Small printing shops still feed plastic rulers by hand, one blank at a time. A specialist maker of printing machines wants to offer them, through dealers, an automatic one-colour screen printer. It takes blanks from a stack, prints one face and passes the wet rulers to the shop's UV dryer untouched. One operator refills blanks, adds ink and changes screens. Dealers install and repair the machine, so wearing parts should be catalogue items. The workshop is dusty, and static makes the blanks cling.

Fixed by others:
- Blanks: 210 × 30 × 2 mm, corners R4, true within 0.3 mm in length and 0.15 mm in width. The print leaves a strip 14 mm wide free along one long edge.
- Screen frames: 550 × 400 mm, 25 mm thick.
- Dryer belt: 400 mm wide, 815 mm above the floor, its centre line 440 mm left of the machine's cabinet. Rulers may lie on it at any angle.

| Target or limit | Value |
|---|---|
| Volume | 360 machines a year |
| Works cost | under 9,000 USD |
| Output | 3,600 rulers an hour |
| Time between refills at that rate | at least 10 min |
| Print position on the blank | ±0.5 mm across, ±1 mm along |
| Load lifted when unloading | 0.5 kg |
| Overall width × depth × height, without mains cord | 1,900 × 1,500 × 1,800 mm |
| Mass | 500 kg |
| Supply | 230 V single phase, 1,000 W; air at 4 to 6 bar |
| Duty | 4,000 h a year for 5 years |
| Force of the closing screen on a trapped hand, without a fence | 150 N |
| Emergency stop | cuts motor power and air |

# The design

### What 3,600 an hour means
The screen closes and opens over 128 mm at 200 mm/s: 1.28 s. The squeegee's two moves take 0.3 s and a 400 mm stroke at 700 mm/s takes 0.57 s, so printing needs about 2.2 s. Changing the work adds 0.8 s; with ramps I count 3.2 s. One ruler per cycle gives 1,100 an hour. Four side by side give 4,500, so each jig has four nests.

Two loads follow. A 20 mm squeegee cylinder with a 10 mm through-rod pushes 236 mm² × 0.6 MPa = 141 N; with the blade's weight the jig bears 154 N. Stacks 400 mm high hold 4 × 200 blanks of 15 g: 12 kg, or 118 N.

### Getting jigs, screen and magazine past each other

| Choice | Taken | Rejected |
|---|---|---|
| Transport | turning table, stations working at once | one shuttle: feeding 0.8 + printing 2.2 + picking 0.6 + three moves of 0.5 = 5.1 s, over the 4 s allowed |
| Stations | five, at radius 300 | four: beside the screen, the ends of the magazine's stacks stand inside the frame's outline; with the magazine at the front, the arm must reach 425 mm from its carriage instead of 182. Three: they stop the screen after 115 mm of the 210 it needs to leave its arms |
| Table drive | cam indexer, locked in dwell | stepper with a 5:1 belt: see below |
| Unloading | straight beam | swinging arm: works, but shares no parts with the print stroke |

The screen is at the rear, the magazine at the front right and the pick-up at the front left. Two stations idle.

### Register under the squeegee
The squeegee pulls along the table's rim. With friction of 0.5, that is 77 N × 0.3 m = 23 N m. A 1.8° stepper holding 8.5 × 5 = 42 N m would yield about 0.13°, or 0.7 mm at the jig. Added to 0.55 mm of nest play, that breaks the ±1 mm limit. A locked cam avoids it.

The aluminium disc is 800 × 16 mm. As a strip 300 wide, held 225 mm away at the hub, it would sag 0.08 mm under 154 N; a nylon roller backs it near radius 330. Each jig sits on two dowels, one in a round hole and one in a slot, so any jig fits any station. Nests measure 210.8 × 30.5 mm and have no pushers, which saves cost. Suction through a sprung acetal shoe holds the rulers until the screen has risen.

### A screen that rests instead of pressing
The screen, print beam and head, about 300 N, hang on a column behind the table. Two rails carry them, with blocks 200 mm apart. A 20 × 10 ball screw lifts them. With its nut bolted fast, a stalled motor could press with 2π × 8.5 × 0.9 / 0.01 = 4,800 N. So the slide only rests on the nut, which can run on 20 mm below it; a switch then reverses the lift. The weight still exceeds the squeegee's 141 N push, so the screen stays down.

### One blank from each stack
A knife would have to find the joint between clinging 2 mm blanks. Instead, rubber pads 4.5 mm high grip each stack from 0.66 mm above its lowest blank. A gate slides 20 mm from under that blank, which falls 5.4 mm into its nest. The lowered chute bars end 1.5 mm above the jig. An ionising nozzle is there against static. Whether a blank of 0.15 N then always drops from the one above has to be tested; if not, air jets aimed at the joint must be added to part them, as suction from the nest is too weak 5 mm away.

### One beam for two strokes
Print stroke and unloading arm share an extrusion, 136 mm high, with a size 20 rail, a 15 mm belt and 30-tooth pulleys (150 mm a turn). Together they use 1.93 m per machine, 694 m a year, which justifies a die. Steppers replace servos to hold cost. The arm carries rulers to 491 mm left of the cabinet and releases them about 3 mm above the belt. Eight cups of 2.6 N, set on the unprinted strip, give 21 N. Half a kilogram at 10 m/s², with friction of 0.5, needs 5 + 10 = 15 N.

### Force needed and available

| Axis | Needs | Has |
|---|---|---|
| Table | 2.7 kg m² × 10.9 rad/s² = 29 N m (modified-sine cam) | 60 N m |
| Screen lift | 300 N + 30 kg × 4 m/s² = 420 N, and the inertia of rotor and screw, still to be added from their data sheets; if the sum passes 850 N, the ramp must be gentler | 850 N; the brake holds 3.8 kN |
| Print stroke | 77 N friction + 7 kg × 5 m/s² = 112 N | 175 N |
| Arm | 6 kg × 10 m/s² = 60 N | 145 N |
| Magazine lift | about 250 N, full | 500 N at 4 bar |
| Gate | 118 N × 0.3 × 2 faces = 71 N | 241 N at 4 bar |
| Stack clamp | 118 N / (0.5 + 0.2) = 169 N | 322 N at 4 bar |

At the print line, 141 N acts 0.32 m in front of the lift slide: 45 N m, or 113 N on each of four blocks rated at 17.8 kN.

### Pieces, materials and processes

| Pieces | Material | Process and what it asks |
|---|---|---|
| Frame, deck | S235 | 50 × 3 tube sawn, plate laser-cut; welded, with vents |
| Panels, guards | DC01, 1.52 mm | laser, few bends, powder coat |
| Disc, jigs | 6061-T6 | laser, then faced on both sides to 16 |
| Hub | S235 | turned; spigot and bore in one chucking |
| Beams, column sides, screen arms | 6063-T6 | extruded, sawn, drilled |
| Column and magazine plates | 6061-T6 | laser, then drilled and tapped; chutes milled |
| Carriages, cylinder brackets, heads | 6061-T6 | milled from plain blocks |
| Beam covers | 5052-H32 | laser, one bend |
| Gate and spacer; clamp comb; guides | 304; brass C260; brass C360 | laser; laser; milled |
| Magazine rods | 42CrMo4, chromed | turned spigot, pressed in |
| Vacuum shoe | acetal | turned |

Motors, indexer, rails, ball screw, bearings, cylinders, valves, cups, pad strip and controls are bought, so dealers can replace them from catalogues.

### Air, leads and the stop circuit
Three drag chains serve the lift, print stroke and arm. Two wrapped bundles leave the control panel for the arm and the feeder. The filter-regulator and shut-off valve sit outside on the right. The stop button works through a safety relay: it cuts the 48 V supply, sets the lift brake and vents the air through the dump valve.

### Assembly and service
Weld and coat the frame. Fit the controls, hang the indexer, then fit the table and jigs. Build the column, print head, arm and feeder on the bench and bolt them on. The welded deck is not faced, so every station is set to the disc. Then lay the leads, test, and close the panels. A hatch in the column's back reaches the nut, blocks and stops. Panel earth leads have slack, so a panel can lie beside the machine.

### Check against the brief

| Target | Verdict |
|---|---|
| Volume | the processes suit 360 a year |
| Cost | not costed; steppers, the shared beam, laser-cut plate and plain nests serve it, but all parts, labour and the fence must be priced against the 9,000 USD before release |
| Output | about 4,500 an hour estimated; opening the fence to refill stops the machine, and 3,600 an hour leaves 200 × (4 − 3.2) s = 160 s for that; to be tested |
| Refill | met: 200 × 4 s = 13 min, against 10 |
| Print position | nest play takes ±0.33 across and ±0.55 along; with the indexer's scatter, to be tested |
| Load lifted | to be tested: the cups give 21 N against 15 N, but sit 7 mm off the blanks' middle |
| Dryer belt | met: reach 491 mm, against 440; the four slanting rulers span ±132 mm of the belt's ±200 mm |
| Size | met without the fence: about 1,712 × 1,330 × 1,613 mm, within 1,900 × 1,500 × 1,800 mm; with it, still open |
| Mass | met by estimate without the fence: 415 kg, which leaves 85 kg for it |
| Supply | electricity met: (600 + 150) W / 0.88 + 45 W fan = 900 W of the 1,000 W; the magazine's cylinders suffice at 4 bar, but print pressure and suction there are to be tested |
| Duty | arm rail met: at 1 kN a block, 17.8³ × 50 km = 282,000 km, against 5,900 a year, or 29,300 in five years; all other wearing parts to be tested |
| Closing force | missed: about 300 N; a much lighter screen would be lifted by the squeegee. The machine must be sold with its own fence, whose doors stay locked until the cycle has ended, since the arm coasts without power, and then open the stop circuit; its cost, and a safe opening toward the dryer within the overall size, have to be worked out |
| Emergency stop | met by the circuit; the heads sink slowly as the air leaves. A full magazine that sank too could crush a hand on the jigs, so a pilot-operated check valve in the lower port of its lift cylinder holds it up. At rest the solenoid valve feeds that port and vents the pilot tube, so what air is left can only raise the magazine. The trapped air may leak in time; before repairs the magazine is let down by the check valve's hand release |
| Dusty workshop | open: the beams have covers and the rail blocks wipers, but the cabinet's fan and vents have no filters; these must be added, and the cooling through them worked out |

Other trade-offs: the belt axes have no encoders and rely on home switches. The hub's spigot has a nominal 0.04 mm of play in the disc. Another ruler size needs new jigs and chutes. The clamp pads wear, so they are cut from catalogue rubber strip, 15 × 3 mm, and glued on. The suction shoe, the gate, its brass guides and the clamp comb wear too but are made parts, which dealers must stock, though the brief wants catalogue items; will the buyer accept them as the maker's own spare parts? Laser-cut sheet edges need deburring by hand.

The model below still lacks the fence. No machine may be released without it.

design.py (build123d, millimetres) builds the pieces and their assembly, and ends with product, the parts list, where each made piece names the folder of its shop programs. Part 1 of 6:

FILE: design.py
"""Five-station rotary screen printer for rulers, with a rod magazine and an unloading arm.

X runs along the arm beam, Y from the control panel to the rear. The origin is on the floor under the front left corner.
"""
import math
from collections import defaultdict
from contextlib import contextmanager
from itertools import cycle

from build123d import *


# ---------------------------------------------------------------- stock and standards
SHEET, GAUGE_12, GAUGE_11 = 1.52, 2.66, 3.04  # sheet gauges
STRIP_T, PLATE_8, PLATE_10, PLATE_13, PLATE_16, PLATE_19 = 4.76, 7.94, 9.53, 12.7, 15.88, 19.05  # inch plate
FACED = 16  # disc and jigs, faced on both sides from the thickest plate
BEND_R = 2  # inside radius of every bend
CUTTER_R = 7  # inside corners of milled outlines
LEAD_IN = 0.5  # chamfer on turned ends and bores
PITCH = {4: 0.7, 5: 0.8, 6: 1, 8: 1.25, 10: 1.5, 12: 1.75, 16: 2}  # metric coarse
CLEARANCE = {4: 4.5, 5: 5.5, 6: 6.6, 8: 9, 10: 11, 12: 13.5, 16: 17.5}  # ISO 273, medium
COUNTERBORE = {4: 7.5, 5: 9.5, 6: 11, 8: 14.5, 10: 17.5}
MOTOR_SIDE, MOTOR_L, MOTOR_HOLES, MOTOR_PILOT, MOTOR_FLANGE = 86, 118, 69.6, 73, 9  # NEMA 34
MOTOR_SHAFT_D, MOTOR_SHAFT_L, MOTOR_KEY, MOTOR_KEY_TOP, MOTOR_CAP, BRAKE_L = 14, 37, 5, 9, (70, 6), 45
MOTOR_STACK, STACK_SUNK = (20, 96), 0.8  # the laminations lie between the end bells
RAIL_W, RAIL_H, RAIL_PITCH, RAIL_SINK = 20, 17.5, 60, 8.5  # profile rail, size 20
BLOCK_W, BLOCK_L, BLOCK_TOP, BLOCK_HOLES = 44, 77.5, 30, (36, 32)
BUSH_D, BUSH_L, BUSH_FLANGE, BUSH_FLANGE_T, BUSH_HOLES, ROD_D, ROD_THREAD = 21, 57, 32, 6, 22.6, 12, 13  # ball bush LMK12L
CYLINDER_SIDE, CYLINDER_HOLES, PISTON_ROD_D, PORT_IN = 35.5, 22, 10, 8  # ISO 21287, bore 20
BEARING_D, BEARING_BORE, BEARING_W, BEARING_SEAT = 28, 12, 8, 27.98  # 6001, in an N7 seat
BELT_PITCH, BELT_W, BELT_BACK, BELT_LAND, BELT_TOOTH = 5, 15, 1.17, 0.57, 2  # HTD 5M
PULLEY_HUB, PULLEY_HUB_D, PULLEY_FLANGE, PULLEY_FACE, PULLEY_GAP = 8, 34, 1.5, 17, 11  # the gap runs from the motor's face to the hub
SENSOR_D, SENSOR_L, LONG_SENSOR_L = 12, 45, 80  # M12 x 1
G18, G18_PITCH = 9.73, 0.907  # the thread G1/8
WASHER_T, SET_SCREW_L = 1.6, 6
BUTTON_HOLE = 22.3  # IEC 60947-5-1

# ---------------------------------------------------------------- cabinet
CABINET_W, CABINET_D, DECK_Z, FRAME_Z = 1000, 1200, 740, 90
MIDDLE = CABINET_W / 2
TUBE, TUBE_WALL, TUBE_R, VENT_D = 50, 3, 4, 6.6
CAP_T = 1.9
INSIDE_W, INSIDE_D, OPENING_H = CABINET_W - 2 * TUBE, CABINET_D - 2 * TUBE, DECK_Z - FRAME_Z - 2 * TUBE
OPENING_Z = (DECK_Z + FRAME_Z) / 2
POST_L = DECK_Z - CAP_T - FRAME_Z - PLATE_16
MID_POST_Y = 487
FRONT_RAIL_Y, DECK_RAILS_Y = 150, (330, 735, 995)
UNDER_DECK = DECK_Z - PLATE_10
DECK_FRONT = 61.6
NOSE_TOP, NOSE_BOTTOM, SLOPE_BACK, RECESS = 570, 540, 60, 96
SLOPE = math.degrees(math.atan2(SLOPE_BACK, DECK_Z - NOSE_TOP))
TOUCH_W, TOUCH_H, TOUCH_CUT, TOUCH_DEEP, TOUCH_UP = 204, 150, (192, 138), 30, 90
BUTTON_X, BUTTON_ROWS, HOSE_HOLE, HOSE_X, HOSE_UP = 268, (57, 127), 36, 378, 95
SOCKET_AT, FUSE_AT, PEDAL_AT = (142, 453), (242, 453), (895, 220)
SMALL_HOLE, GROMMET_HOLE = 12.2, 32
PANEL_GAP, PANEL_SCREW_IN, STRIP_W = 1, 23, 40
CASTOR_Y, CASTOR_PAD, CASTOR_H, CASTOR_D = (115, 1040), (40, 60), 77, 63
FOOT_D = 80
FAN_Y, FAN_Z, FAN_SIDE, FAN_HOLES, FAN_OPENING, FAN_DEEP, GUARD_WIRE = 915, 500, 180, 152.5, 170, 60, 2
AIR_HOLE, AIR_Y, AIR_Z, AIR_SCREWS = 14.2, 662, 574, ((590, 608), (638, 608))
FILTER_ON, PRINT_AIR_ON, RESET_ON, AIR_WAY_ON, AIR_UNIT_HOLES = (-50, 110), (100, 110), (0, 225), (30, 20), 48  # on the right front panel
CORD_AT, GLAND_HOLE = (150, 230), 20.3
LOUVRE, LOUVRE_ROWS, LOUVRE_PITCH = (110, 8), (3, 8), (140, 20)  # air outlet in the right rear panel
FLOOR_IN = (60, FRONT_RAIL_Y, 10)  # from the sides, front and rear
DECK_WAYS = [(665, 1085), (205, 1115), (903, 409)]  # cables to the column, the lift chain and the ioniser
BACKPLATE, BACKPLATE_HOLES, BACKPLATE_Z, BACKPLATE_BAR = (650, 530), (620, 490), 410, (30, 620)

# ---------------------------------------------------------------- table
TABLE_Y, TABLE_D, TABLE_TOP, STATIONS, STATION_R = 510, 800, 805, 5, 300
STEP = 360 / STATIONS
PRINT_Y = TABLE_Y + STATION_R
# The blanks are 20 cm rulers with corners of R4, within 0.3 in length and 0.15 in width
RULER_L, RULER_W, RULER_T, RULER_PITCH, RULERS = 210, 30, 2, 43, 4
ROWS = [(k - (RULERS - 1) / 2) * RULER_PITCH for k in range(RULERS)]
JIG_L, JIG_W, JIG_R, JIG_EDGE_R, JIG_HOLES = 250, 180, 8, 3, (232, 130)  # the mesh runs over a rounded edge
JIG_SLOT = 2  # the slot for a jig's second dowel, between its centres
NEST_DEEP, NEST_PLAY, NEST_R, NEST_LEAD = 1.8, (0.8, 0.5), 3.5, 0.7
NEST = (RULER_L + NEST_PLAY[0], RULER_W + NEST_PLAY[1])
SUCTION_GROOVE, SUCTION_D, GALLERY = (190, 3.5, 0.8), 3, (145, 13, 2)  # a groove in each nest, its hole, and the gallery under the jig
PORT_R, PORT_D, PORT_WAY = 280, 5.5, 18  # each station's vacuum port in the disc, and the way for the tube in the deck
VACUUM_HOLDER, VACUUM_HOLDER_HOLES, VACUUM_BORE = (60, 36, 28), 44, 20
VACUUM_HEAD, VACUUM_STEM, VACUUM_THREAD = (36, 7), (VACUUM_BORE - 0.2, 37), 8  # the shoe: diameter and length
VACUUM_SLOT, VACUUM_SLOT_Z = (12, 4.3, 2.4), 12  # a screw's tip runs in it, so that the shoe neither turns nor jumps out
SPRING_WIRE, SPRING_D, SPRING_COILS, SPRING_FREE = 1.6, 26, 3, 26  # it presses the shoe on the disc with 18 N
DISC_UNDER = TABLE_TOP - FACED
SPRING_FITTED = DISC_UNDER - VACUUM_HEAD[1] - DECK_Z - VACUUM_HOLDER[2]
JIG_TOP = TABLE_TOP + FACED
RULER_TOP = JIG_TOP - NEST_DEEP + RULER_T
DOWEL_D, DOWEL_L, DOWEL_FIT = 6, 24, 0.02  # a dowel's holes are reamed so much under or over
DOWEL_PRESS, DOWEL_SLIP = DOWEL_D - DOWEL_FIT, DOWEL_D + DOWEL_FIT
INDEXER_HALF, INDEXER_Y, INDEXER_H, INDEXER_BOSS, CAM_OFF = 130, (-95, 175), 190, 150, 110  # size 110 DF
FLANGE_TOP, FLANGE_D, FLANGE_CIRCLE, FLANGE_SPIGOT, CAM_D, CAM_KEY, CAM_KEY_TOP, CAM_TAIL, CAM_HUB_D = 765, 130, 100, 50, 25, 8, 15.5, 30, 50
CAM_Y, CAM_Z = TABLE_Y + CAM_OFF, UNDER_DECK - CAM_OFF
HUB_D, HUB_SPIGOT, HUB_SPIGOT_H, HUB_CIRCLE = 150, 80, 12, 128
HUB_H = DISC_UNDER - FLANGE_TOP
HUB_SLOT, HUB_SLOT_DEEP = 2, DOWEL_L / 2 + 1  # the radial slot for the indexer's dowel: between its centres, and its depth
INDEX_TEETH, INDEX_CENTRES = (100, 20), 241.6  # an 800 mm belt
INDEX_PLATE_W, INDEX_PLATE_ENDS, INDEX_WING, INDEX_SLOT, INDEX_WINDOW = 120, (103, 55), (82, -110), 8, 50
INDEX_PLATE_HOLES = [(-88, 35), *[(x, -95) for x in (-88, -11, 66)]]  # all outside the cam pulley's rim
FLAG_R, FLAG_HUB_R, FLAG_ANGLE = 35, 16, 90  # the flag spans the dwell
DWELL_BLOCK = (45, 50, 15)
ROLLER_D, ROLLER_W, ROLLER_Y, ROLLER_STAND = 36, 16, 850, (60, 20, 42)
ROLLER_THROW, ROLLER_HOLE = 1, 10.2  # its stud is eccentric: it is turned until the roller meets the disc, and locked
STAND_X, STAND_Y, STAND_W, STAND_D, STAND_H, STAND_WALL, STAND_SOLE, STAND_EYE = 7, 535, 98, 100, 58, 28, 10, (15, 43)
DOG_R = 385

# ---------------------------------------------------------------- column and screen lift
COLUMN_W, COLUMN_FRONT, COLUMN_D, COLUMN_TOP, COLUMN_R = 530, 1045, 145, 1535, 20
COLUMN_Y = COLUMN_FRONT + COLUMN_D / 2
SIDE_T, SIDE_WALL, SIDE_FIN, SIDE_FIN_T, SIDE_PORTS, SIDE_VOID = 32, 8, 26, 6, 100, 76
SEAM_PITCH, SEAM = 96, 1  # two grooves run up each side
COLUMN_FOOT = DECK_Z + PLATE_19
COLUMN_H = COLUMN_TOP - PLATE_13 - COLUMN_FOOT
COLUMN_IN = COLUMN_W - 2 * SIDE_T
BACK_Y = COLUMN_FRONT + COLUMN_D - PLATE_16
SLOT_X, SLOT_W, SLOT_Z, SLOT_R = 140, 27, (880, 1465), 6
COVER_SCREW_X, COVER_SCREW_Z = 219, (800, 1030, 1260, 1488)
HATCH, HATCH_Z, HATCH_LAP, HATCH_HOLES = (120, 440), 1020, 22, (144, 200)  # in the back, to grease the nut and blocks and to set the stops
LIFT, LEAD = 128, 10
LIFT_RAIL_X, LIFT_RAIL_L, LIFT_RAIL_Z, LIFT_BLOCKS = 95, 480, 1120, 200
SLIDE_W, SLIDE_H, SLIDE_Z, SLIDE_WINDOW = 320, 300, 1180, (110, 180)
SLIDE_Y = BACK_Y - BLOCK_TOP - PLATE_16
SCREW_Y, SCREW_D, SCREW_L, NUT_D, NUT_CIRCLE, NUT_FLANGE = 1092, 20, 326, 36, 47, 10  # ball screw 20 x 10
UNIT_PILOT, UNIT_FLANGE, UNIT_L, UNIT_HOLES, JOURNAL = 40, 15, 32, 35.4, 15  # support unit FK15
NUT_BRACKET, LUG, BRACKET_NOSE = (72, 35), (50, 25), 32  # width and height
LIFT_OFF, SHOULDER_D, SHOULDER_THREAD = 20, 6, (5, 9.5)  # the slide only rests on the nut, which can run on so far down its shoulder screws (ISO 7379)
LIFT_OFF_SWITCH = (1.5, 43)  # its gap to the nut's barrel, and its height over the nut's flange
LIFT_ARM_T, LIFT_ARM_H = 20, 130
LIFT_MOTOR_Z, BELL_FLANGE, BELL_D, BELL_WAY, BELL_CIRCLE = 660, (116, 12), 84, 88, 68  # the bell centres the motor in the bore of the screw's bearing
BELL_RECESS, BELL_BORE, BELL_NECK, BELL_SPIGOT, BELL_KEY_HOLE = (MOTOR_PILOT + 0.05, 3), (50, 68), 30, 2, 12.5
BELL_H = DECK_Z - LIFT_MOTOR_Z
LIFT_WAY, LIFT_WAY_D = (680, 1000), 13  # the home switch's lead leaves through the back
KNOB_D, KNOB_Z, STOP_ROD_L = 104, 1563, 440
LIFT_OVERRUN = 4  # from home to the upper nuts of the stop rod

# ---------------------------------------------------------------- the two belt axes: x along the beam, y from its closed face, z from its middle
BEAM_H, BEAM_D, BOX_D, WEB_H, WEB_Y, RECESS_H, LIP_T = 136, 62, 35, 60, (4, 10), 60, 4
BEAM_R, RECESS_SLOPE = 3, 3
VOID_Y, VOID_Z = (8, 27), (46, 63)
BAND_Z, END_SCREW_Z, RAIL_Z = 54.5, 38, -41
LOW_SCREW_Z = -57  # a key passes the rail to the print beam's lower screws
END_T, END_D, END_LIP = 15, 88, 2
MOTOR_IN, IDLER_IN, IDLER_SLOT, IDLER_TAKE_UP, PILOT_DEEP, SHAFT_HOLE = 46, 41, 18, 8, 2.5, 20
TEETH = 30
PULLEY_R = TEETH * BELT_PITCH / (2 * math.pi)
BELT_Y = PULLEY_GAP + PULLEY_HUB + PULLEY_FLANGE + PULLEY_FACE / 2
IDLER_W, IDLER_SHOULDER_D = 20, 24
STUB_FLANGE, STUB_FLANGE_T, STUB_COLLAR, STUB_NECK, STUB_STUD, STUB_RELIEF = 32, 8, 16, 5, 20, (9.4, 3)
TENSION_WASHER = (38, 6)
CARRIAGE_W, BLOCK_X, CARRIAGE_LOW = 130, 40, -66
CARRIAGE_Y = BOX_D + BLOCK_TOP
CLAMP_L, CLAMP_OFF, CLAMP_LOW, CLAMP_CHANNEL, CLAMP_GROOVES = 71, 15, 7.5, 19, 14  # seven teeth of each end of the belt
JAW_W, JAW_HOLES, JAW_NIP = 34, (26, 26), 0.2  # the jaw seats on a pad at each side, and squeezes the belt's back so far
GROOVE_W, GROOVE_DEEP = 3.6, 2.2
CLAMP_TOP, CLAMP_LAND = PULLEY_R + BELT_BACK - JAW_NIP, BELT_BACK + BELT_LAND - JAW_NIP
BUFFER_D, BUFFER_L, BUFFER_Y, BUFFER_Z = 20, 30, 75, -6
SWITCH_Z, SWITCH_OUT = 18, BUFFER_L - 6  # a home switch stands further back than its buffer gives
LINK_PITCH, LINK_H, LINK_W, LINK_WALL, LINK_PIN, BEND_LINKS, LINK_PLAY = 32, 18, 30, 1.9, 6, 7, (-1.2, 31.5)  # drag chain
LINK_BODY, LINK_TURN, CHORD_GAIN = LINK_H - 0.6, 180 / BEND_LINKS, 0.65  # half way between two links, the bend closes by so many degrees a link
CHAIN_Y, TAB_L, TAB_T, TAB_HOLES = 30, 55, 2, (36, 18)
BRACKET_W = 46

# ---------------------------------------------------------------- print beam, head and screen
PRINT_BEAM_X, PRINT_BEAM_L, PRINT_BEAM_Y, PRINT_BEAM_Z = 885, 825, 1030, 1092
PRINT_MOTOR_IN, PRINT_RAIL_L, PRINT_STROKE = 75, 640, 400
HEAD_X, HEAD_Z, HEAD_T, HEAD_W, HEAD_FRONT, HEAD_ROOT = 300, 1128, 12, 76, 705, 42
PRINT_CARRIAGE_T = 20
HEAD_BACK = PRINT_BEAM_Y - CARRIAGE_Y
HEAD_TOP = HEAD_Z + HEAD_T
PRINT_COVER_TOP, ARM_COVER_TOP = 33, 58
STOP_BLOCK_T, STOP_BLOCK_FOOT, STOP_BLOCK_OUT, STOP_BLOCK_Z = 20, 25, (5, 52), (-18, 28, 62)
GUARD_H, GUARD_L, GUARD_FRONT = 76, 210, 700
BLADE_X, BLADE_RODS, BLADE_ROD_L, BLADE_CYLINDER_L = 20, 45, 174, 100
BLADE_DROP, BLADE_STROKE = 30, 35  # raised, the blades clear the screen's frame; the depth nuts set 26 to 35
STOP_PLATE = (92, 60, 10)
DEPTH_KNOB_D, DEPTH_KNOB_H, DEPTH_KNOB_TOP, DEPTH_KNOB_CONE, DEPTH_THREAD = 30, 52, 22, 16, 24
BRIDGE_Z, BRIDGE_L, BRIDGE_T, BRIDGE_CHEEK, LEVEL_GAP, LEVEL_PITCH = 1066, 160, 12, 7, 3, 140  # the yoke pivots on its cheek, under two levelling screws
YOKE_T, YOKE_BAR, YOKE_LEG, YOKE_H, YOKE_R = 19, 16, 12, 45, 5
YOKE_Z = BRIDGE_Z - BRIDGE_T - LEVEL_GAP
BLADE_L, SQUEEGEE_L, BLADE_T, BLADE_H, BLADE_TILT = 212, 172, 8, 30, 15  # the rubber stays within the jig's width
HOLDER_L, BLADE_STRIP_L = BLADE_L - 0.1, BLADE_L - 2  # the pivot screws draw the yoke's legs on to the holder; strips and flood bar end short of them
HOLDER_T, HOLDER_UP, HOLDER_STEP, HOLDER_DOWN, BLADE_SCREWS = 20, 12, 8, 24, (5, 38)
FLOOD_H, FLOOD_LIP, FLOOD_ANGLE = 18, 9, 30
BLADE_REACH = (HOLDER_STEP + BLADE_H) * math.cos(math.radians(BLADE_TILT)) + BLADE_T / 2 * math.sin(math.radians(BLADE_TILT))
PIVOT_Z = round(RULER_TOP + LIFT + BLADE_DROP + BLADE_REACH, 1)  # the squeegee is squeezed by the thickness of the mesh
SCREEN_L, SCREEN_W, SCREEN_TUBE, SCREEN_WALL, MESH_T, OFF_CONTACT = 550, 400, 25, 3, 0.5, 2
SCREEN_PLAY = 3  # each side, to bring the print into register
MESH_Z = RULER_TOP + OFF_CONTACT + LIFT
SCREEN_ARM_L = 230  # drawn to the front, the screen leaves its arms short of the magazine, and comes out to the left
ARM_WEB, ARM_LEDGE, ARM_JAW, ARM_MOUTH = 14, (20, 5), (25, 12), 27
CLAMP_KNOB_X, CLAMP_KNOB_PITCH = -14, 100  # a hand screw at the middle of each arm, and one so far in front of it
REGISTER_Z = MESH_T + SCREEN_TUBE / 2  # a screw in each arm sets the screen along the rulers, and one in each hanger across them and in angle
HANGER_W, HANGER_T, HANGER_STOPS, HANGER_SLOT = 44, 15, 28, 6  # each hanger is set in height on its slots
LIFT_CHAIN_X, LIFT_CHAIN_Y, LIFT_CHAIN_Z = 157, 1085, 1215

# ---------------------------------------------------------------- unloading arm
ARM_BEAM_X, ARM_BEAM_L, ARM_BEAM_Z, ARM_RAIL_L = -613, 1103, 1004, 1080
ARM_X, ARM_TRAVEL, HOME_SPACER = 300, (-815, 52), 40  # the home buffer stands on a spacer, so that rulers on the cups stop short of the magazine
SUPPORT_W, SUPPORT_T, SUPPORT_SCREW_IN, SPARE_X = 146, 20, 12, 254
SUPPORT_H = ARM_BEAM_Z + BEAM_H / 2 - DECK_Z
FOOT_L, FOOT_T, GUSSET_T, GUSSET_H, GUSSET_L, GUSSET_TOP = 150, 22, 16, 96, 120, 58
ARM_CARRIAGE_T, PICK_Z, PICK_T, PICK_W, PICK_ROOT, PICK_END = 16, 1089, 16, 60, 40, 325
PICK_FRONT = SUPPORT_T + CARRIAGE_Y
PICK_Y, PICK_RODS, PICK_DROP, PICK_CYLINDER_L = 240, 55, 50, 87
CROSSHEAD, CROSSHEAD_Z, STOP_STUD, STOP_STUD_L = (64, 180, 15), 1161, (-14, -25), 90
CUP_PLATE, CUP_PLATE_R, CUP_WINDOW, CUP_X, CUP_DROP = (176, 190), 12, (70, 38), 75, 36
CUP_OFF, CUP_SLOT = 7, (18, 8.5)  # the cups are set along their slots on the strip of the ruler that has no print
CUP_PRESS = 1.5  # so far the bellows give on the rulers
CUP_PLATE_Z = RULER_TOP - CUP_PRESS + PICK_DROP + CUP_DROP
PICK_ROD_L = CROSSHEAD_Z - CUP_PLATE_Z - PLATE_8
EJECTOR, EJECTOR_X = (107, 26, 39), 263

# ---------------------------------------------------------------- feeder: x along the rulers, y toward the table's axis
GANTRY_X, GANTRY_Y, GANTRY_L, GANTRY_W, GANTRY_TOP = 36, -495, 376, 70, 960
FEEDER_BASE, UPRIGHT_T, TOP_BAR_T = (432, 90, 20), 16, 15
GANTRY_Z = DECK_Z + FEEDER_BASE[2]
UPRIGHT_H = GANTRY_TOP - TOP_BAR_T - GANTRY_Z
FEED_RAIL_L, FEED_RAIL_Z, FEED_BLOCK_Z, FEED_DROP = 160, 860, 900, 20
SHOE_T, SHOE_H = 16, 60
SHOE_X = GANTRY_L / 2 - UPRIGHT_T - BLOCK_TOP
FEED_CYLINDER, FEED_CYLINDER_L, FEED_CYLINDER_HOLES, FEED_ROD_D, FEED_ROD_OUT = 52, 59.5, 40, 16, 7  # CQ2, bore 40
FEED_SHIMS = 6  # they set the lowered magazine over the jigs
MAGAZINE_Z = GANTRY_Z + FEED_CYLINDER_L + FEED_ROD_OUT + FEED_DROP + FEED_SHIMS
MAGAZINE_L, MAGAZINE_Y, MAGAZINE_R, MAGAZINE_CORNER = 286, (100, -120, -140), 6, 25
MAGAZINE_TOP = MAGAZINE_Z + PLATE_19
CHUTE, CHUTE_R, END_PLAY = (RULER_L + 1, RULER_W + 0.5), 3.5, 0.35
CHUTE_STRAIGHT, CHUTE_MOUTH = 7, RULER_W + 1.4  # a long taper leads from the rods into each chute
WAY_W = RULER_W + 0.6  # between the chute bars: from the taper down, a blank meets no ledge
CHUTE_BAR, BAR_DOWEL, BAR_DOWEL_PITCH = (160, RULER_PITCH - WAY_W, 10), (4, 16), 110
STACK_ROD_L, STACK_ROD_X, STACK_TIP = 400, 70, 1.5
STACK_SPIGOT, STACK_PRESS = (9, 18), 0.035  # H7/x7, pressed in up to its shoulder
# The escapement: rubber pads clamp the second and third blanks of each stack, the gate slides from under the lowest and comes back, and the pads let go
SHIFT, PINCH, PINCH_STROKE = 20, 2, 5  # the gate's stroke; the clamp's travel on to the blanks, and its whole stroke
COMB_X, COMB_Y, COMB_TAIL, FINGER_W, FINGER_IN, COMB_PLAY = (105.7, 133), (95, -125), 25, 11, 99, 0.5
PINCH_Y, PINCH_TAIL, PINCH_FINGER, PINCH_IN = (-90, 132), 24, 7, 84
PAD, PAD_GAP, PINCH_STUD = (15, 4.5, 3), 0.8, 10  # the pads are cut from strip 15 x 3
PINCH_Z = MAGAZINE_Z - COMB_PLAY - STRIP_T
COMB_Z = PINCH_Z - GAUGE_12 - SHEET
GUIDE_L, GUIDE_X, GUIDE_H, GUIDE_Y, GUIDE_PITCH = 180, (128, 133.2, 143), 12.5, -15, 80
DOG, DOG_Y, DOG_ROOM, FLOAT = (26, 14, 58), -112, 4, (20, 24)  # a floating joint keeps side load off the piston rod
COMB_CYLINDER, COMB_CYLINDER_L, COMB_CYLINDER_HOLES = 45, 33, 34  # CQ2, bore 32: its length without the stroke
SHIFT_Z, SHIFT_BRACKET, SHIFT_BRACKET_HOLES = 896, (70, 12, 48), 56
SHIFT_BRACKET_Y = DOG_Y - DOG[1] / 2 - FLOAT[1] - SHIFT - FEED_ROD_OUT
PINCH_DOG, PINCH_BRACKET, PRONG_X, PRONG_Y = (26, 18, 20), (90, 45, 12), (25, 45), 153  # the clamp's cylinder pushes in line with its comb
TIE = [(-180, -450), (-135, -450), (-228, -312), (-263, -336)]
POST_AT, POST_CLAMP, POST_CLAMP_Z, POST_CLAMP_EYE = (925, 365), (50, 20, 24), (985, 1028), 20

# ---------------------------------------------------------------- directions, and where the pieces stand
UP, DOWN, LEFT, RIGHT, FRONT, REAR = (0, 0, 1), (0, 0, -1), (-1, 0, 0), (1, 0, 0), (0, -1, 0), (0, 1, 0)
ON, UNDER = (Align.CENTER, Align.CENTER, Align.MIN), (Align.CENTER, Align.CENTER, Align.MAX)
CUT, HERE, BOTH = Mode.SUBTRACT, Location(), (-1, 1)


def facing(point, way, x=None):
    """A place at that point whose z points that way."""
    return Plane(point, x_dir=x or (REAR if abs(way[0]) > 0.9 else RIGHT), z_dir=way).location


def spot(place, *point):
    return (place * Pos(*point)).position


def heading(place, way):
    return spot(place, *way) - place.position


def grid(a, b):
    return [(i * a / 2, j * b / 2) for i in BOTH for j in BOTH]


def ring(d, count, start=0):
    return [(d / 2 * math.cos(math.radians(start + k * 360 / count)), d / 2 * math.sin(math.radians(start + k * 360 / count))) for k in range(count)]


def row(count, pitch):
    return [(k - (count - 1) / 2) * pitch for k in range(count)]


SIDES_X, ENDS_Y = (TUBE / 2, CABINET_W - TUBE / 2), (TUBE / 2, CABINET_D - TUBE / 2)
LOW_RAIL_Z, TOP_RAIL_Z, DECK_RAIL_Z = FRAME_Z + TUBE / 2, DECK_Z - TUBE / 2, UNDER_DECK - TUBE / 2
BAYS = [(TUBE, MID_POST_Y - TUBE / 2), (MID_POST_Y + TUBE / 2, CABINET_D - TUBE)]
BAY_W = [b - a for a, b in BAYS] + [INSIDE_W]
LEFT_BAYS = [facing((0, sum(bay) / 2, OPENING_Z), LEFT, FRONT) for bay in BAYS]  # z out of the cabinet, y up
RIGHT_BAYS = [facing((CABINET_W, sum(bay) / 2, OPENING_Z), RIGHT, REAR) for bay in BAYS]
REAR_BAY = facing((MIDDLE, CABINET_D, OPENING_Z), REAR, LEFT)
OPENINGS = [*zip(LEFT_BAYS, BAY_W), *zip(RIGHT_BAYS, BAY_W), (REAR_BAY, INSIDE_W)]
DECK_AT = Pos(MIDDLE, TABLE_Y, DECK_Z)
NOSE_AT, FRONT_PANEL_AT = Pos(MIDDLE, 0, NOSE_TOP), Pos(MIDDLE, RECESS, FRAME_Z - SHEET)
DESK = NOSE_AT * Rot(90 - SLOPE, 0, 0)  # the sloping face: y up the slope, z out of it
TOUCH_AT = DESK * Pos(0, TOUCH_UP)
SWITCH_AT, LAMP_AT, START_AT, STOP_AT = (DESK * Pos(side * BUTTON_X, up) for side in BOTH for up in BUTTON_ROWS)
SOCKET_PLACE, FUSE_PLACE, PEDAL_PLACE = (facing((x, RECESS, z), FRONT) for x, z in (SOCKET_AT, FUSE_AT, PEDAL_AT))
FAN_AT, AIR_AT = facing((0, FAN_Y, FAN_Z), LEFT, FRONT), facing((0, AIR_Y, AIR_Z), LEFT, FRONT)
HOSES_AT = [DESK * Pos(side * HOSE_X, HOSE_UP) for side in BOTH]
STUD_FLANGE, TAG_T = (7, 0.8), 1  # the frame and each panel have an earth stud
FRAME_STUD_AT = facing((120, FRONT_RAIL_Y + TUBE / 2, LOW_RAIL_Z), REAR)
PANEL_STUDS_AT = [at * Pos(0, -200, -SHEET) * Rot(180, 0, 0) for at, _ in OPENINGS]
DUMP_VALVE_AT = facing((SHEET, sum(y for y, _ in AIR_SCREWS) / 2, AIR_SCREWS[0][1]), RIGHT, REAR)
REGULATOR_AT, PRINT_AIR_AT, RESET_AT, AIR_WAY_AT = (RIGHT_BAYS[0] * Pos(*point) for point in (FILTER_ON, PRINT_AIR_ON, RESET_ON, AIR_WAY_ON))
GLAND_AT = facing((CORD_AT[0], CABINET_D, CORD_AT[1]), REAR, LEFT)
BACKPLATE_AT = facing((MIDDLE, FRONT_RAIL_Y + TUBE / 2 + STRIP_T + GAUGE_11, BACKPLATE_Z), REAR, LEFT)
BACKPLATE_BARS_AT = [BACKPLATE_AT * Pos(x, 0, -GAUGE_11) for x in row(2, BACKPLATE_HOLES[0])]
DRIVERS_AT = [BACKPLATE_AT * Pos(x, 150) for x in (-225, -150, -75, 0)]  # the electrics
MOTOR_SUPPLY_AT, LOGIC_SUPPLY_AT, VALVES_AT, TABLE_EJECTOR_AT = (BACKPLATE_AT * Pos(*at) for at in ((162, 165), (-175, -190), (140, -190), (-25, -190)))
VALVE_X, VALVES_L, VALVE_HOLES = row(9, 21), 192, 206
DIN_AT, DIN_L = BACKPLATE_AT * Pos(0, -20), 540
ON_DIN = {"Terminals": (-205, 100), "PLC": (-50, 150), "Safety relay": (70, 22.5), "Contactor": (135, 45), "Breaker": (205, 36)}  # place, width

TABLE = Pos(MIDDLE, TABLE_Y)
DISC_AT, HUB_AT, INDEXER_AT = TABLE * Pos(0, 0, TABLE_TOP), TABLE * Pos(0, 0, FLANGE_TOP), TABLE * Pos(0, 0, UNDER_DECK)
JIGS_AT = [TABLE * Rot(0, 0, k * STEP) * Pos(0, STATION_R, JIG_TOP) for k in range(STATIONS)]  # the first is under the screen
INDEX_PLATE_AT = facing((MIDDLE + INDEXER_HALF, CAM_Y, CAM_Z), RIGHT, DOWN)  # x toward the motor
INDEX_MOTOR_AT = INDEX_PLATE_AT * Pos(INDEX_CENTRES, 0)
FLAG_AT = facing((MIDDLE - INDEXER_HALF - CAM_TAIL, CAM_Y, CAM_Z), LEFT, DOWN)
DWELL_BLOCK_AT = Pos(MIDDLE - INDEXER_HALF, CAM_Y, CAM_Z - 65)
DWELL_SENSOR_AT = facing((MIDDLE - INDEXER_HALF - CAM_TAIL - GAUGE_11 / 2, CAM_Y, CAM_Z - FLAG_R - 2), UP)
ROLLER_STAND_AT = Pos(MIDDLE, ROLLER_Y + ROLLER_STAND[1] / 2, DECK_Z)
ROLLER_AT = facing((MIDDLE, ROLLER_Y, DISC_UNDER - ROLLER_D / 2), FRONT)
VACUUM_HOLDER_AT, VACUUM_SHOE_AT = TABLE * Pos(0, PORT_R, DECK_Z), TABLE * Pos(0, PORT_R, DISC_UNDER)
VACUUM_FITTING_AT = facing(spot(VACUUM_SHOE_AT, 0, 0, -VACUUM_HEAD[1] - VACUUM_STEM[1]), DOWN)
STAND_AT = Pos(STAND_X, STAND_Y, DECK_Z)
TABLE_SENSOR_AT = STAND_AT * facing((SENSOR_L - 5, *STAND_EYE), RIGHT)

COLUMN_BASE_AT, COLUMN_TOP_AT = Pos(MIDDLE, COLUMN_Y, DECK_Z), Pos(MIDDLE, COLUMN_Y, COLUMN_TOP - PLATE_13)
COLUMN_MID = COLUMN_FOOT + COLUMN_H / 2
COLUMN_SIDES_AT = [Pos(MIDDLE - COLUMN_IN / 2, COLUMN_Y, COLUMN_MID), Pos(MIDDLE + COLUMN_IN / 2, COLUMN_Y, COLUMN_MID)]
BACK_AT, COVER_AT = facing((MIDDLE, BACK_Y, COLUMN_MID), FRONT), facing((MIDDLE, COLUMN_FRONT, COLUMN_MID), FRONT)
LIFT_RAILS_AT = [facing((MIDDLE + side * LIFT_RAIL_X, BACK_Y, LIFT_RAIL_Z), FRONT, UP) for side in BOTH]
LIFT_BLOCKS_AT = [[rail * Pos(SLIDE_Z - LIFT_RAIL_Z + side * LIFT_BLOCKS / 2, 0) for side in BOTH] for rail in LIFT_RAILS_AT]
SLIDE_AT = facing((MIDDLE, SLIDE_Y, SLIDE_Z), FRONT)
LIFT_ARMS_AT = [Pos(MIDDLE + side * SLOT_X, SLIDE_Y, PRINT_BEAM_Z) for side in BOTH]
NUT_AT, LUG_AT = Pos(MIDDLE, SCREW_Y, SLIDE_Z - SLIDE_H / 2), Pos(MIDDLE, SCREW_Y, SLIDE_Z + SLIDE_H / 2 - LUG[1])
UNIT_AT, LIFT_MOTOR_AT = Pos(MIDDLE, SCREW_Y, COLUMN_FOOT + UNIT_FLANGE), Pos(MIDDLE, SCREW_Y, LIFT_MOTOR_Z)
LIFT_SENSOR_AT = facing((MIDDLE, BACK_Y - BLOCK_TOP + 3, SLIDE_Z + SLIDE_H / 2 - 10), FRONT)
LIFT_OFF_SWITCH_AT = NUT_AT * facing((0, NUT_D / 2 + LIFT_OFF_SWITCH[0], LIFT_OFF_SWITCH[1]), FRONT)
SHOULDER_SCREWS_AT = [NUT_AT * facing((x, y, 0), DOWN) for x, y in ring(NUT_CIRCLE, 4, 45)]
HATCH_AT = facing((MIDDLE, BACK_Y + PLATE_16, HATCH_Z), REAR, LEFT)

HEAD_AT = Pos(HEAD_X, PRINT_Y, HEAD_Z)
BLADES_AT = [HEAD_AT * Pos(side * BLADE_X, 0) for side in BOTH]  # squeegee, flood bar
BLADE_CYLINDERS_AT = [at * Pos(0, 0, HEAD_T) * Rot(0, 0, turn) for at, turn in zip(BLADES_AT, (-90, 90))]
BLADE_BUSHES_AT = [at * Pos(0, side * BLADE_RODS) for at in BLADES_AT for side in BOTH]
STOP_PLATE_AT = HEAD_AT * Pos(0, 0, HEAD_T + BLADE_CYLINDER_L)
YOKES_AT = [at * Pos(0, 0, YOKE_Z - HEAD_Z) for at in BLADES_AT]
BRIDGES_AT = [at * Pos(0, 0, BRIDGE_Z - HEAD_Z) * Rot(0, 0, turn) for at, turn in zip(BLADES_AT, (180, 0))]  # x toward the cheek
HOLDERS_AT = [at * Pos(0, 0, PIVOT_Z - HEAD_Z) * Rot(0, tilt, 0) for at, tilt in zip(BLADES_AT, (BLADE_TILT, 0))]
GUARD_AT = Pos(HEAD_X, GUARD_FRONT, HEAD_TOP)
SCREEN_AT = Pos(MIDDLE, PRINT_Y, MESH_Z)
SCREEN_ARMS_AT = [Pos(MIDDLE + side * (SCREEN_L / 2 + SCREEN_PLAY), PRINT_BEAM_Y - SCREEN_ARM_L / 2, MESH_Z) * Rot(0, 0, 90 - 90 * side) for side in BOTH]
HANGERS_AT = [Pos(MIDDLE + side * ((SCREEN_L + ARM_WEB) / 2 + SCREEN_PLAY), PRINT_BEAM_Y, PRINT_BEAM_Z) for side in BOTH]

SUPPORT_AT, SUPPORT_FOOT_AT = Pos(SUPPORT_W / 2, 0, DECK_Z), Pos(SUPPORT_W / 2, SUPPORT_T, DECK_Z)
GUSSETS_AT = [SUPPORT_FOOT_AT * Pos(side * (SUPPORT_W - GUSSET_T) / 2, 0, FOOT_T) for side in BOTH]
PICK_AT = Pos(ARM_X, PICK_Y, PICK_Z)
PICK_BUSHES_AT = [PICK_AT * Pos(0, side * PICK_RODS) for side in BOTH]
PICK_CYLINDER_AT = PICK_AT * Pos(0, 0, -PICK_CYLINDER_L) * Rot(0, 0, 90)
CROSSHEAD_AT = Pos(ARM_X, PICK_Y, CROSSHEAD_Z)
CUP_PLATE_AT = TABLE * Rot(0, 0, 2 * STEP) * Pos(0, STATION_R, CUP_PLATE_Z)
CUP_SLOTS = [(side * CUP_X, y) for side in BOTH for y in ROWS]
CUPS = [(x, y + CUP_OFF) for x, y in CUP_SLOTS]
DISTRIBUTOR_AT = CUP_PLATE_AT * Pos(0, 28, PLATE_8)
EJECTOR_AT = Pos(EJECTOR_X, PICK_FRONT + 4 + EJECTOR[1] / 2, PICK_Z + PICK_T)

FEEDER = TABLE * Rot(0, 0, STEP / 2)
GANTRY_AT, TOP_BAR_AT, TIE_AT = (FEEDER * Pos(*at) for at in ((GANTRY_X, GANTRY_Y, DECK_Z), (GANTRY_X, GANTRY_Y, GANTRY_TOP - TOP_BAR_T), (*TIE[0], DECK_Z)))
HALVES = [FEEDER * Pos(GANTRY_X, GANTRY_Y) * Rot(0, 0, turn) for turn in (0, 180)]  # the gantry's two like ends
UPRIGHTS_AT = [at * Pos(GANTRY_L / 2 - UPRIGHT_T, 0, GANTRY_Z) for at in HALVES]
FEED_RAILS_AT = [at * facing((GANTRY_L / 2 - UPRIGHT_T, 0, FEED_RAIL_Z), LEFT, UP) for at in HALVES]
FEED_BLOCKS_AT = [at * Pos(FEED_BLOCK_Z - FEED_RAIL_Z, 0) for at in FEED_RAILS_AT]
SHOES_AT = [at * Pos(SHOE_X, 0, MAGAZINE_TOP) for at in HALVES]
FEED_CYLINDER_AT = FEEDER * Pos(GANTRY_X, GANTRY_Y, GANTRY_Z)
MAGAZINE_AT = FEEDER * Pos(0, -STATION_R, MAGAZINE_Z)
STACK_RODS = [(side * STACK_ROD_X, y) for side in BOTH for y in row(RULERS + 1, RULER_PITCH)]
STACK_RODS += [(side * (RULER_L / 2 + END_PLAY + ROD_D / 2), y) for side in BOTH for y in ROWS]
CHUTE_BARS_AT = [MAGAZINE_AT * Pos(0, y) for y in row(RULERS + 1, RULER_PITCH)]
COMB_AT = FEEDER * Pos(0, -STATION_R, COMB_Z)
GUIDES_AT = [MAGAZINE_AT * Pos(0, GUIDE_Y) * Rot(0, 0, turn) * Pos(GUIDE_X[2], 0) for turn in (0, 180)]
PINCH_AT, DOG_AT = (FEEDER * Pos(0, y - STATION_R, PINCH_Z) for y in (0, DOG_Y))
PAD_BACKS = [y + WAY_W / 2 + PAD_GAP + PAD[2] for y in ROWS]
PADS_AT = [PINCH_AT * facing((side * (PINCH_IN + PAD[0] / 2), y, PAD[1] / 2), FRONT) for side in BOTH for y in PAD_BACKS]
PINCH_DOG_AT, PINCH_BRACKET_AT = MAGAZINE_AT * Pos(0, PINCH_Y[1]), MAGAZINE_AT * facing((0, PRONG_Y, 0), FRONT, LEFT)
PINCH_CYLINDER_AT = PINCH_BRACKET_AT * Pos(0, 0, -PINCH_BRACKET[2] - COMB_CYLINDER_L - PINCH_STROKE)
BAR_DOWELS = [(x, 0) for x in row(2, BAR_DOWEL_PITCH)]
SHIFT_BRACKET_AT = MAGAZINE_AT * Pos(0, SHIFT_BRACKET_Y, PLATE_19)
SHIFT_NOSE_AT = MAGAZINE_AT * facing((0, SHIFT_BRACKET_Y, SHIFT_Z - MAGAZINE_Z), REAR)
SHIFT_CYLINDER_AT = SHIFT_NOSE_AT * Pos(0, 0, -COMB_CYLINDER_L - SHIFT)
POST_CLAMPS_AT = [Pos(*POST_AT, z) * Rot(0, 0, -90) for z in POST_CLAMP_Z]


class Screws:
    """Like screws, on the outer faces of what they hold (z out of the work). grip: from there to the thread; sunk: depth of the counterbore."""

    def __init__(self, size, length, grip, faces, points=((0, 0),), sunk=0, head="cap"):
        self.size, self.length, self.grip, self.sunk = size, length, grip, sunk
        self.places = [face * Pos(*point) for face in (faces if isinstance(faces, list) else [faces]) for point in points]
        self.name = f"{'Screw' if head == 'cap' else 'Button screw'} M{size}x{length}"
        self.standard = f"{'ISO4762' if head == 'cap' else 'ISO7380'} M{size}x{length}"
        self.head, self.thread = head, math.ceil(length + sunk - grip + 1.5 * PITCH[size])


def below(place, depth=0):
    """The same place, that much lower, looking down."""
    return place * Pos(0, 0, -depth) * Rot(180, 0, 0)


def above(place, height):
    return place * Pos(0, 0, height)


def motor_screws(motor):
    return Screws(6, 16, MOTOR_FLANGE, below(motor, MOTOR_FLANGE), grid(MOTOR_HOLES, MOTOR_HOLES))


def rail_holes(length):
    return [(x, 0) for x in row((length - 14) // RAIL_PITCH + 1, RAIL_PITCH)]


def rail_screws(rails, length):
    return Screws(5, 16, RAIL_H, [above(rail, RAIL_H) for rail in rails], rail_holes(length), sunk=RAIL_SINK)


def block_screws(blocks, plate):
    """Each goes 5 into its block."""
    return Screws(5, 16, plate, [above(at, BLOCK_TOP + plate) for at in blocks], grid(*BLOCK_HOLES), sunk=plate - 11)


def bush_screws(bushes):
    return Screws(4, 10, BUSH_FLANGE_T, [below(at, BUSH_FLANGE_T) for at in bushes], grid(BUSH_HOLES, BUSH_HOLES), sunk=4.1)


class BeltAxis:
    """A beam with its rail, motor, belt, idler and carriage. It starts at the idler's end."""

    def __init__(self, at, length, motor_in, rail, rail_x, carriage_x, plate, cover_top):
        self.at, self.length, self.rail_length, self.cover_top = at, length, rail, cover_top
        self.centres, self.phase = length - motor_in - IDLER_IN, (carriage_x + CLAMP_OFF + BELT_PITCH / 2 - IDLER_IN) % BELT_PITCH
        self.idler = at * facing((IDLER_IN, 0, 0), REAR)
        self.motor = self.idler * Pos(self.centres, 0)
        self.ends = [at * Pos(-END_T, 0), at * Pos(length, 0)]
        self.rail = at * facing((rail_x, BOX_D, RAIL_Z), REAR)
        self.blocks = [self.rail * Pos(carriage_x - rail_x + side * BLOCK_X, 0) for side in BOTH]
        self.carriage = at * Pos(carriage_x, CARRIAGE_Y)
        self.clamp, self.cover = at * Pos(carriage_x + CLAMP_OFF, BELT_Y, CLAMP_TOP), at * Pos(length / 2, 0)
        outside = [at * facing((-END_T, 0, 0), LEFT), at * facing((length + END_T, 0, 0), RIGHT)]
        self.motor_screws, self.rail_screws = motor_screws(self.motor), rail_screws([self.rail], rail)
        self.block_screws = block_screws(self.blocks, plate)
        self.end_screws = Screws(6, 20, END_T, outside, [(BOX_D / 2, side * END_SCREW_Z) for side in BOTH], sunk=7)
        self.tension_screw = Screws(5, 50, END_T + IDLER_IN - STUB_FLANGE / 2, outside[0], [(WEB_Y[1] + STUB_FLANGE_T / 2, 0)])
        self.tension_screw.thread += 2  # room to draw the belt tighter
        self.cover_screws = Screws(5, 8, SHEET, self.cover * facing((0, END_D + SHEET, 0), REAR, LEFT),
                                   [(side * (length + END_T) / 2, z) for side in BOTH for z in (-50, cover_top - 13)], head="button")
        self.idler_screw = Screws(6, 12, 1.6, above(self.idler, BELT_Y + IDLER_W / 2 + 1.6), head="button")
        self.jaw_screws = Screws(4, 20, CLAMP_TOP - CLAMP_LOW, below(self.clamp, CLAMP_TOP - CLAMP_LOW), [(x, y) for x in row(3, JAW_HOLES[0]) for y in row(2, JAW_HOLES[1])])
        self.clamp_screws = Screws(5, 20, plate, self.carriage * facing((CLAMP_OFF, plate, 15.5), REAR), [(side * 13, 0) for side in BOTH], sunk=plate - 11)


class Chain:
    """A drag chain. It leaves its fixed end along x, and turns back toward z after so many straight links."""

    def __init__(self, name, at, straight, back, free):
        self.name, self.at, self.straight, self.count = name, at, straight, straight + BEND_LINKS - 1 + back
        self.links, place = [], at
        for angle in self.angles(0):
            self.links.append(place * Rot(0, -angle, 0))
            place = self.links[-1] * Pos(LINK_PITCH, 0)
        self.end, self.free = place, free
        across = [(0, side * TAB_HOLES[1] / 2) for side in BOTH]
        self.fixed_screws = Screws(4, 6, TAB_T, at * Pos(-TAB_HOLES[0], 0, TAB_T - LINK_H / 2), across, head="button")
        self.moving_screws = Screws(4, 6, TAB_T, below(place * Pos(TAB_HOLES[0], 0, LINK_H / 2 - TAB_T)), across, head="button")

    def angles(self, travel):
        """How far each link is bent against the one before: the bend rolls on at half the speed of the moving end."""
        first, part = divmod(self.straight + travel / 2 / LINK_PITCH, 1)
        full = LINK_TURN + 4 * CHORD_GAIN * part * (1 - part)
        rest = 180 - (BEND_LINKS - 1) * full
        return ([0] * int(first) + [rest * (1 - part)] + [full] * (BEND_LINKS - 1) + [rest * part] + [0] * self.count)[:self.count]


ARM = BeltAxis(Pos(ARM_BEAM_X, SUPPORT_T, ARM_BEAM_Z), ARM_BEAM_L, MOTOR_IN, ARM_RAIL_L, ARM_BEAM_L / 2, ARM_X - ARM_BEAM_X, ARM_CARRIAGE_T, ARM_COVER_TOP)
PRINTER = BeltAxis(Pos(PRINT_BEAM_X, PRINT_BEAM_Y, PRINT_BEAM_Z) * Rot(0, 0, 180), PRINT_BEAM_L, PRINT_MOTOR_IN, PRINT_RAIL_L,
                   PRINT_BEAM_X - MIDDLE, PRINT_BEAM_X - HEAD_X, PRINT_CARRIAGE_T, PRINT_COVER_TOP)
ARM_CHAIN = Chain("arm", Pos(153, SUPPORT_T + CHAIN_Y, ARM_BEAM_Z + (BEAM_H + LINK_H) / 2) * Rot(0, 0, 180), 9, 13, (12, 27))
PRINT_CHAIN = Chain("print", Pos(152, PRINT_BEAM_Y - CHAIN_Y, PRINT_BEAM_Z + (BEAM_H + LINK_H) / 2), 14, 9, (18, 27))
LIFT_CHAIN = Chain("lift", Pos(LIFT_CHAIN_X, LIFT_CHAIN_Y, LIFT_CHAIN_Z) * Rot(0, -90, 0), 5, 6, (4, 10))

ARM_BRACKET_AT, PRINT_BRACKET_AT = Pos(310, PICK_FRONT, PICK_Z), Pos(283, HEAD_BACK, HEAD_TOP)
ANCHOR, ANCHOR_AT = (50, 50), Pos(MIDDLE - COLUMN_W / 2, LIFT_CHAIN_Y, LIFT_CHAIN_Z - TAB_L)
OUTRIGGER_AT = Pos(PRINT_BEAM_X - PRINT_BEAM_L - END_T, LIFT_CHAIN_Y, LIFT_CHAIN.end.position.Z - TAB_HOLES[0])
OUTRIGGER_Y, OUTRIGGER_H = (-125, 16), 22
STOP_X = (PRINT_STROKE + CARRIAGE_W) / 2 + BUFFER_L + 2  # from the middle of the stroke to a stop block's face
STOP_BLOCKS_AT = [PRINTER.at * Pos(PRINT_BEAM_X - MIDDLE + side * (STOP_X + STOP_BLOCK_T / 2), BOX_D) for side in BOTH]

# ---------------------------------------------------------------- screws
# All screws and set screws on moving parts, motors and rails are set with medium thread-locker
PANEL_SCREWS = [Screws(5, 8, SHEET, at, grid(w - 2 * PANEL_SCREW_IN, OPENING_H - 2 * PANEL_SCREW_IN), head="button") for at, w in OPENINGS]
FAN_SCREWS = Screws(5, 12, GUARD_WIRE + SHEET, above(FAN_AT, GUARD_WIRE), grid(FAN_HOLES, FAN_HOLES), head="button")
DUMP_VALVE_SCREWS = Screws(5, 8, SHEET, [facing((0, y, z), LEFT) for y, z in AIR_SCREWS], head="button")
REGULATOR_SCREWS, PRINT_AIR_SCREWS = (Screws(5, 8, SHEET, below(at, SHEET), [(x, 0) for x in row(2, AIR_UNIT_HOLES)], head="button") for at in (REGULATOR_AT, PRINT_AIR_AT))
TOUCH_SCREWS = Screws(4, 10, 3, below(TOUCH_AT, TOUCH_DEEP + 3), grid(TOUCH_CUT[0] - 16, 80))
BACKPLATE_SCREWS = Screws(5, 8, GAUGE_11, BACKPLATE_AT, grid(*BACKPLATE_HOLES), head="button")
EAR_T = 2  # the mounting ears of the bought units
DRIVER_SCREWS = Screws(4, 6, EAR_T, [above(at, EAR_T) for at in DRIVERS_AT], [(0, -82), (0, 82)], head="button")
MOTOR_SUPPLY_SCREWS = Screws(4, 6, EAR_T, above(MOTOR_SUPPLY_AT, EAR_T), grid(240, 100), head="button")
LOGIC_SUPPLY_SCREWS = Screws(4, 6, EAR_T, above(LOGIC_SUPPLY_AT, EAR_T), [(-87, 0), (87, 0)], head="button")
VALVE_SCREWS = Screws(4, 6, EAR_T, above(VALVES_AT, EAR_T), [(x, 0) for x in row(2, VALVE_HOLES)], head="button")
TABLE_EJECTOR_SCREWS = Screws(4, 6, EAR_T, above(TABLE_EJECTOR_AT, EAR_T), [(0, -52), (0, 52)], head="button")
DIN_SCREWS = Screws(4, 6, 1, above(DIN_AT, 1), [(x, 0) for x in (-262, 40, 262)], head="button")
EARTH_SCREW = Screws(5, 8, TAG_T, BACKPLATE_AT * Pos(275, -110, TAG_T), head="button")

INDEXER_SCREWS = Screws(10, 30, PLATE_10, DECK_AT, [(side * 105, y) for side in BOTH for y in (-70, 150)])
INDEX_PLATE_SCREWS = Screws(8, 25, PLATE_10, above(INDEX_PLATE_AT, PLATE_10), INDEX_PLATE_HOLES)
INDEX_MOTOR_SCREWS = motor_screws(INDEX_MOTOR_AT)
FLAG_SCREW = Screws(8, 16, GAUGE_11, above(FLAG_AT, GAUGE_11))
DWELL_BLOCK_SCREWS = Screws(5, 55, DWELL_BLOCK[0], DWELL_BLOCK_AT * facing((-DWELL_BLOCK[0], 0, DWELL_BLOCK[2] / 2), LEFT), [(-18, 0), (18, 0)])
HUB_SCREWS = Screws(8, 30, HUB_H, above(HUB_AT, HUB_H), ring(FLANGE_CIRCLE, 6), sunk=9)
DISC_SCREWS = Screws(8, 30, FACED, DISC_AT, ring(HUB_CIRCLE, 6, 30))
JIG_SCREWS = Screws(6, 20, FACED, JIGS_AT, grid(*JIG_HOLES), sunk=7)
JIG_DOWELS = [(side * JIG_HOLES[0] / 2, 0) for side in BOTH]
DISC_DOWEL, HUB_DOWEL = (HUB_CIRCLE / 2, 0), (0, FLANGE_CIRCLE / 2)  # they clock the disc to the hub, and the hub to the indexer
TABLE_DOG = Screws(8, 12, 0, below(DISC_AT * Rot(0, 0, 174) * Pos(DOG_R, 0), FACED))
ROLLER_STAND_SCREWS = Screws(6, 40, ROLLER_STAND[2], above(ROLLER_STAND_AT, ROLLER_STAND[2]), [(-21, 0), (21, 0)], sunk=10)
VACUUM_HOLDER_SCREWS = Screws(6, 30, VACUUM_HOLDER[2], above(VACUUM_HOLDER_AT, VACUUM_HOLDER[2]), [(x, 0) for x in row(2, VACUUM_HOLDER_HOLES)], sunk=7)
VACUUM_KEY_SCREW = Screws(4, 10, 0, VACUUM_HOLDER_AT * facing((0, -VACUUM_HOLDER[1] / 2, VACUUM_SLOT_Z), FRONT))
STAND_SCREWS = Screws(6, 20, STAND_SOLE, above(STAND_AT, STAND_SOLE), [(70, 35), (70, 80)])

COLUMN_PORTS = grid(COLUMN_W - SIDE_T, SIDE_PORTS)
BACK_PORTS = [(x, BACK_Y + PLATE_16 / 2 - COLUMN_Y) for x in row(3, 170)]
COLUMN_FOOT_SCREWS = Screws(8, 25, PLATE_19, below(COLUMN_BASE_AT), COLUMN_PORTS + [(x, -y) for x, y in BACK_PORTS], sunk=9)
COLUMN_TOP_SCREWS = Screws(8, 20, PLATE_13, above(COLUMN_TOP_AT, PLATE_13), COLUMN_PORTS + BACK_PORTS, sunk=8.5)
COLUMN_SCREWS = Screws(10, 30, PLATE_19, above(COLUMN_BASE_AT, PLATE_19), [(x, y) for x in (-195, 195) for y in (-45, 18)])
COVER_SCREWS = Screws(5, 8, SHEET, COVER_AT, [(side * COVER_SCREW_X, z - COLUMN_MID) for side in BOTH for z in COVER_SCREW_Z], head="button")
HATCH_SCREWS = Screws(5, 8, SHEET, above(HATCH_AT, SHEET), [(x, y) for x in row(2, HATCH_HOLES[0]) for y in row(3, HATCH_HOLES[1])], head="button")
LIFT_RAIL_SCREWS = rail_screws(LIFT_RAILS_AT, LIFT_RAIL_L)
LIFT_BLOCK_SCREWS = block_screws(sum(LIFT_BLOCKS_AT, []), PLATE_16)
LIFT_ARM_SCREWS = Screws(8, 30, PLATE_16, [at * facing((0, PLATE_16, 0), REAR) for at in LIFT_ARMS_AT], [(0, y) for y in row(3, 45)])
NUT_BRACKET_SCREWS = Screws(8, 30, PLATE_16, facing((MIDDLE, SLIDE_Y + PLATE_16, NUT_AT.position.Z + NUT_BRACKET[1] / 2), REAR), [(-28, 0), (28, 0)])
LUG_SCREWS = Screws(8, 30, PLATE_16, facing((MIDDLE, SLIDE_Y + PLATE_16, LUG_AT.position.Z + LUG[1] / 2), REAR), [(-17, 0), (17, 0)])
UNIT_SCREWS = Screws(5, 25, UNIT_FLANGE, UNIT_AT, grid(UNIT_HOLES, UNIT_HOLES))
LIFT_MOTOR_SCREWS = motor_screws(LIFT_MOTOR_AT)
BELL_SCREWS = Screws(6, 30, PLATE_19, Pos(MIDDLE, SCREW_Y, COLUMN_FOOT), ring(BELL_CIRCLE, 4))
ANCHOR_SCREWS = Screws(6, 30, MIDDLE - COLUMN_W / 2 - LIFT_CHAIN_X - LINK_H / 2, facing((LIFT_CHAIN_X + LINK_H / 2, LIFT_CHAIN_Y, ANCHOR_AT.position.Z + 38), LEFT), [(0, 0), (16, 0)], sunk=46)
OUTRIGGER_T = OUTRIGGER_AT.position.X - LIFT_CHAIN.end.position.X - LINK_H / 2
OUTRIGGER_SCREWS = Screws(6, 30, OUTRIGGER_T, OUTRIGGER_AT * facing((-OUTRIGGER_T, 0, 0), LEFT), [(-113, 0), (-90, 0)])

PRINT_BEAM_SCREWS = [Screws(size, 25, BOX_D, [facing((at.position.X, PRINT_BEAM_Y - BOX_D, PRINT_BEAM_Z + z), FRONT) for at in LIFT_ARMS_AT], sunk=VOID_Y[1])
                     for size, z in ((8, BAND_Z), (6, LOW_SCREW_Z))]
STOP_BLOCK_SCREWS = Screws(6, 35, STOP_BLOCK_FOOT, [at * facing((0, STOP_BLOCK_FOOT, z), REAR) for at in STOP_BLOCKS_AT for z in (END_SCREW_Z, BAND_Z)])
HEAD_SCREWS = Screws(8, 25, HEAD_T, Pos(HEAD_X, HEAD_BACK - PRINT_CARRIAGE_T / 2, HEAD_TOP), [(x, 0) for x in (-52, 25, 52)])
BLADE_BUSH_SCREWS = bush_screws(BLADE_BUSHES_AT)
BLADE_CYLINDER_SCREWS = Screws(5, 20, HEAD_T, [below(at) for at in BLADES_AT], grid(CYLINDER_HOLES, CYLINDER_HOLES))
STOP_PLATE_SCREWS = Screws(5, 12, STOP_PLATE[2], [above(at, HEAD_T + BLADE_CYLINDER_L + STOP_PLATE[2]) for at in BLADES_AT], grid(CYLINDER_HOLES, CYLINDER_HOLES), sunk=5.5)
BRIDGE_SCREWS = [Screws(6, 16, BRIDGE_T, below(at, BRIDGE_T), [(0, y) for y in row(3, BLADE_RODS)], sunk=6.5) for at in BRIDGES_AT]
YOKE_SCREWS = [Screws(8, 25, BRIDGE_CHEEK, at * facing((YOKE_T / 2 + BRIDGE_CHEEK, 0, YOKE_Z - YOKE_BAR / 2 - BRIDGE_Z), RIGHT)) for at in BRIDGES_AT]
LEVEL_SCREWS = [(0, y) for y in row(2, LEVEL_PITCH)]
PIVOT_SCREWS = [Screws(6, 25, YOKE_LEG, [at * facing((0, side * (BLADE_L / 2 + YOKE_LEG), 0), (0, side, 0)) for side in BOTH]) for at in HOLDERS_AT]
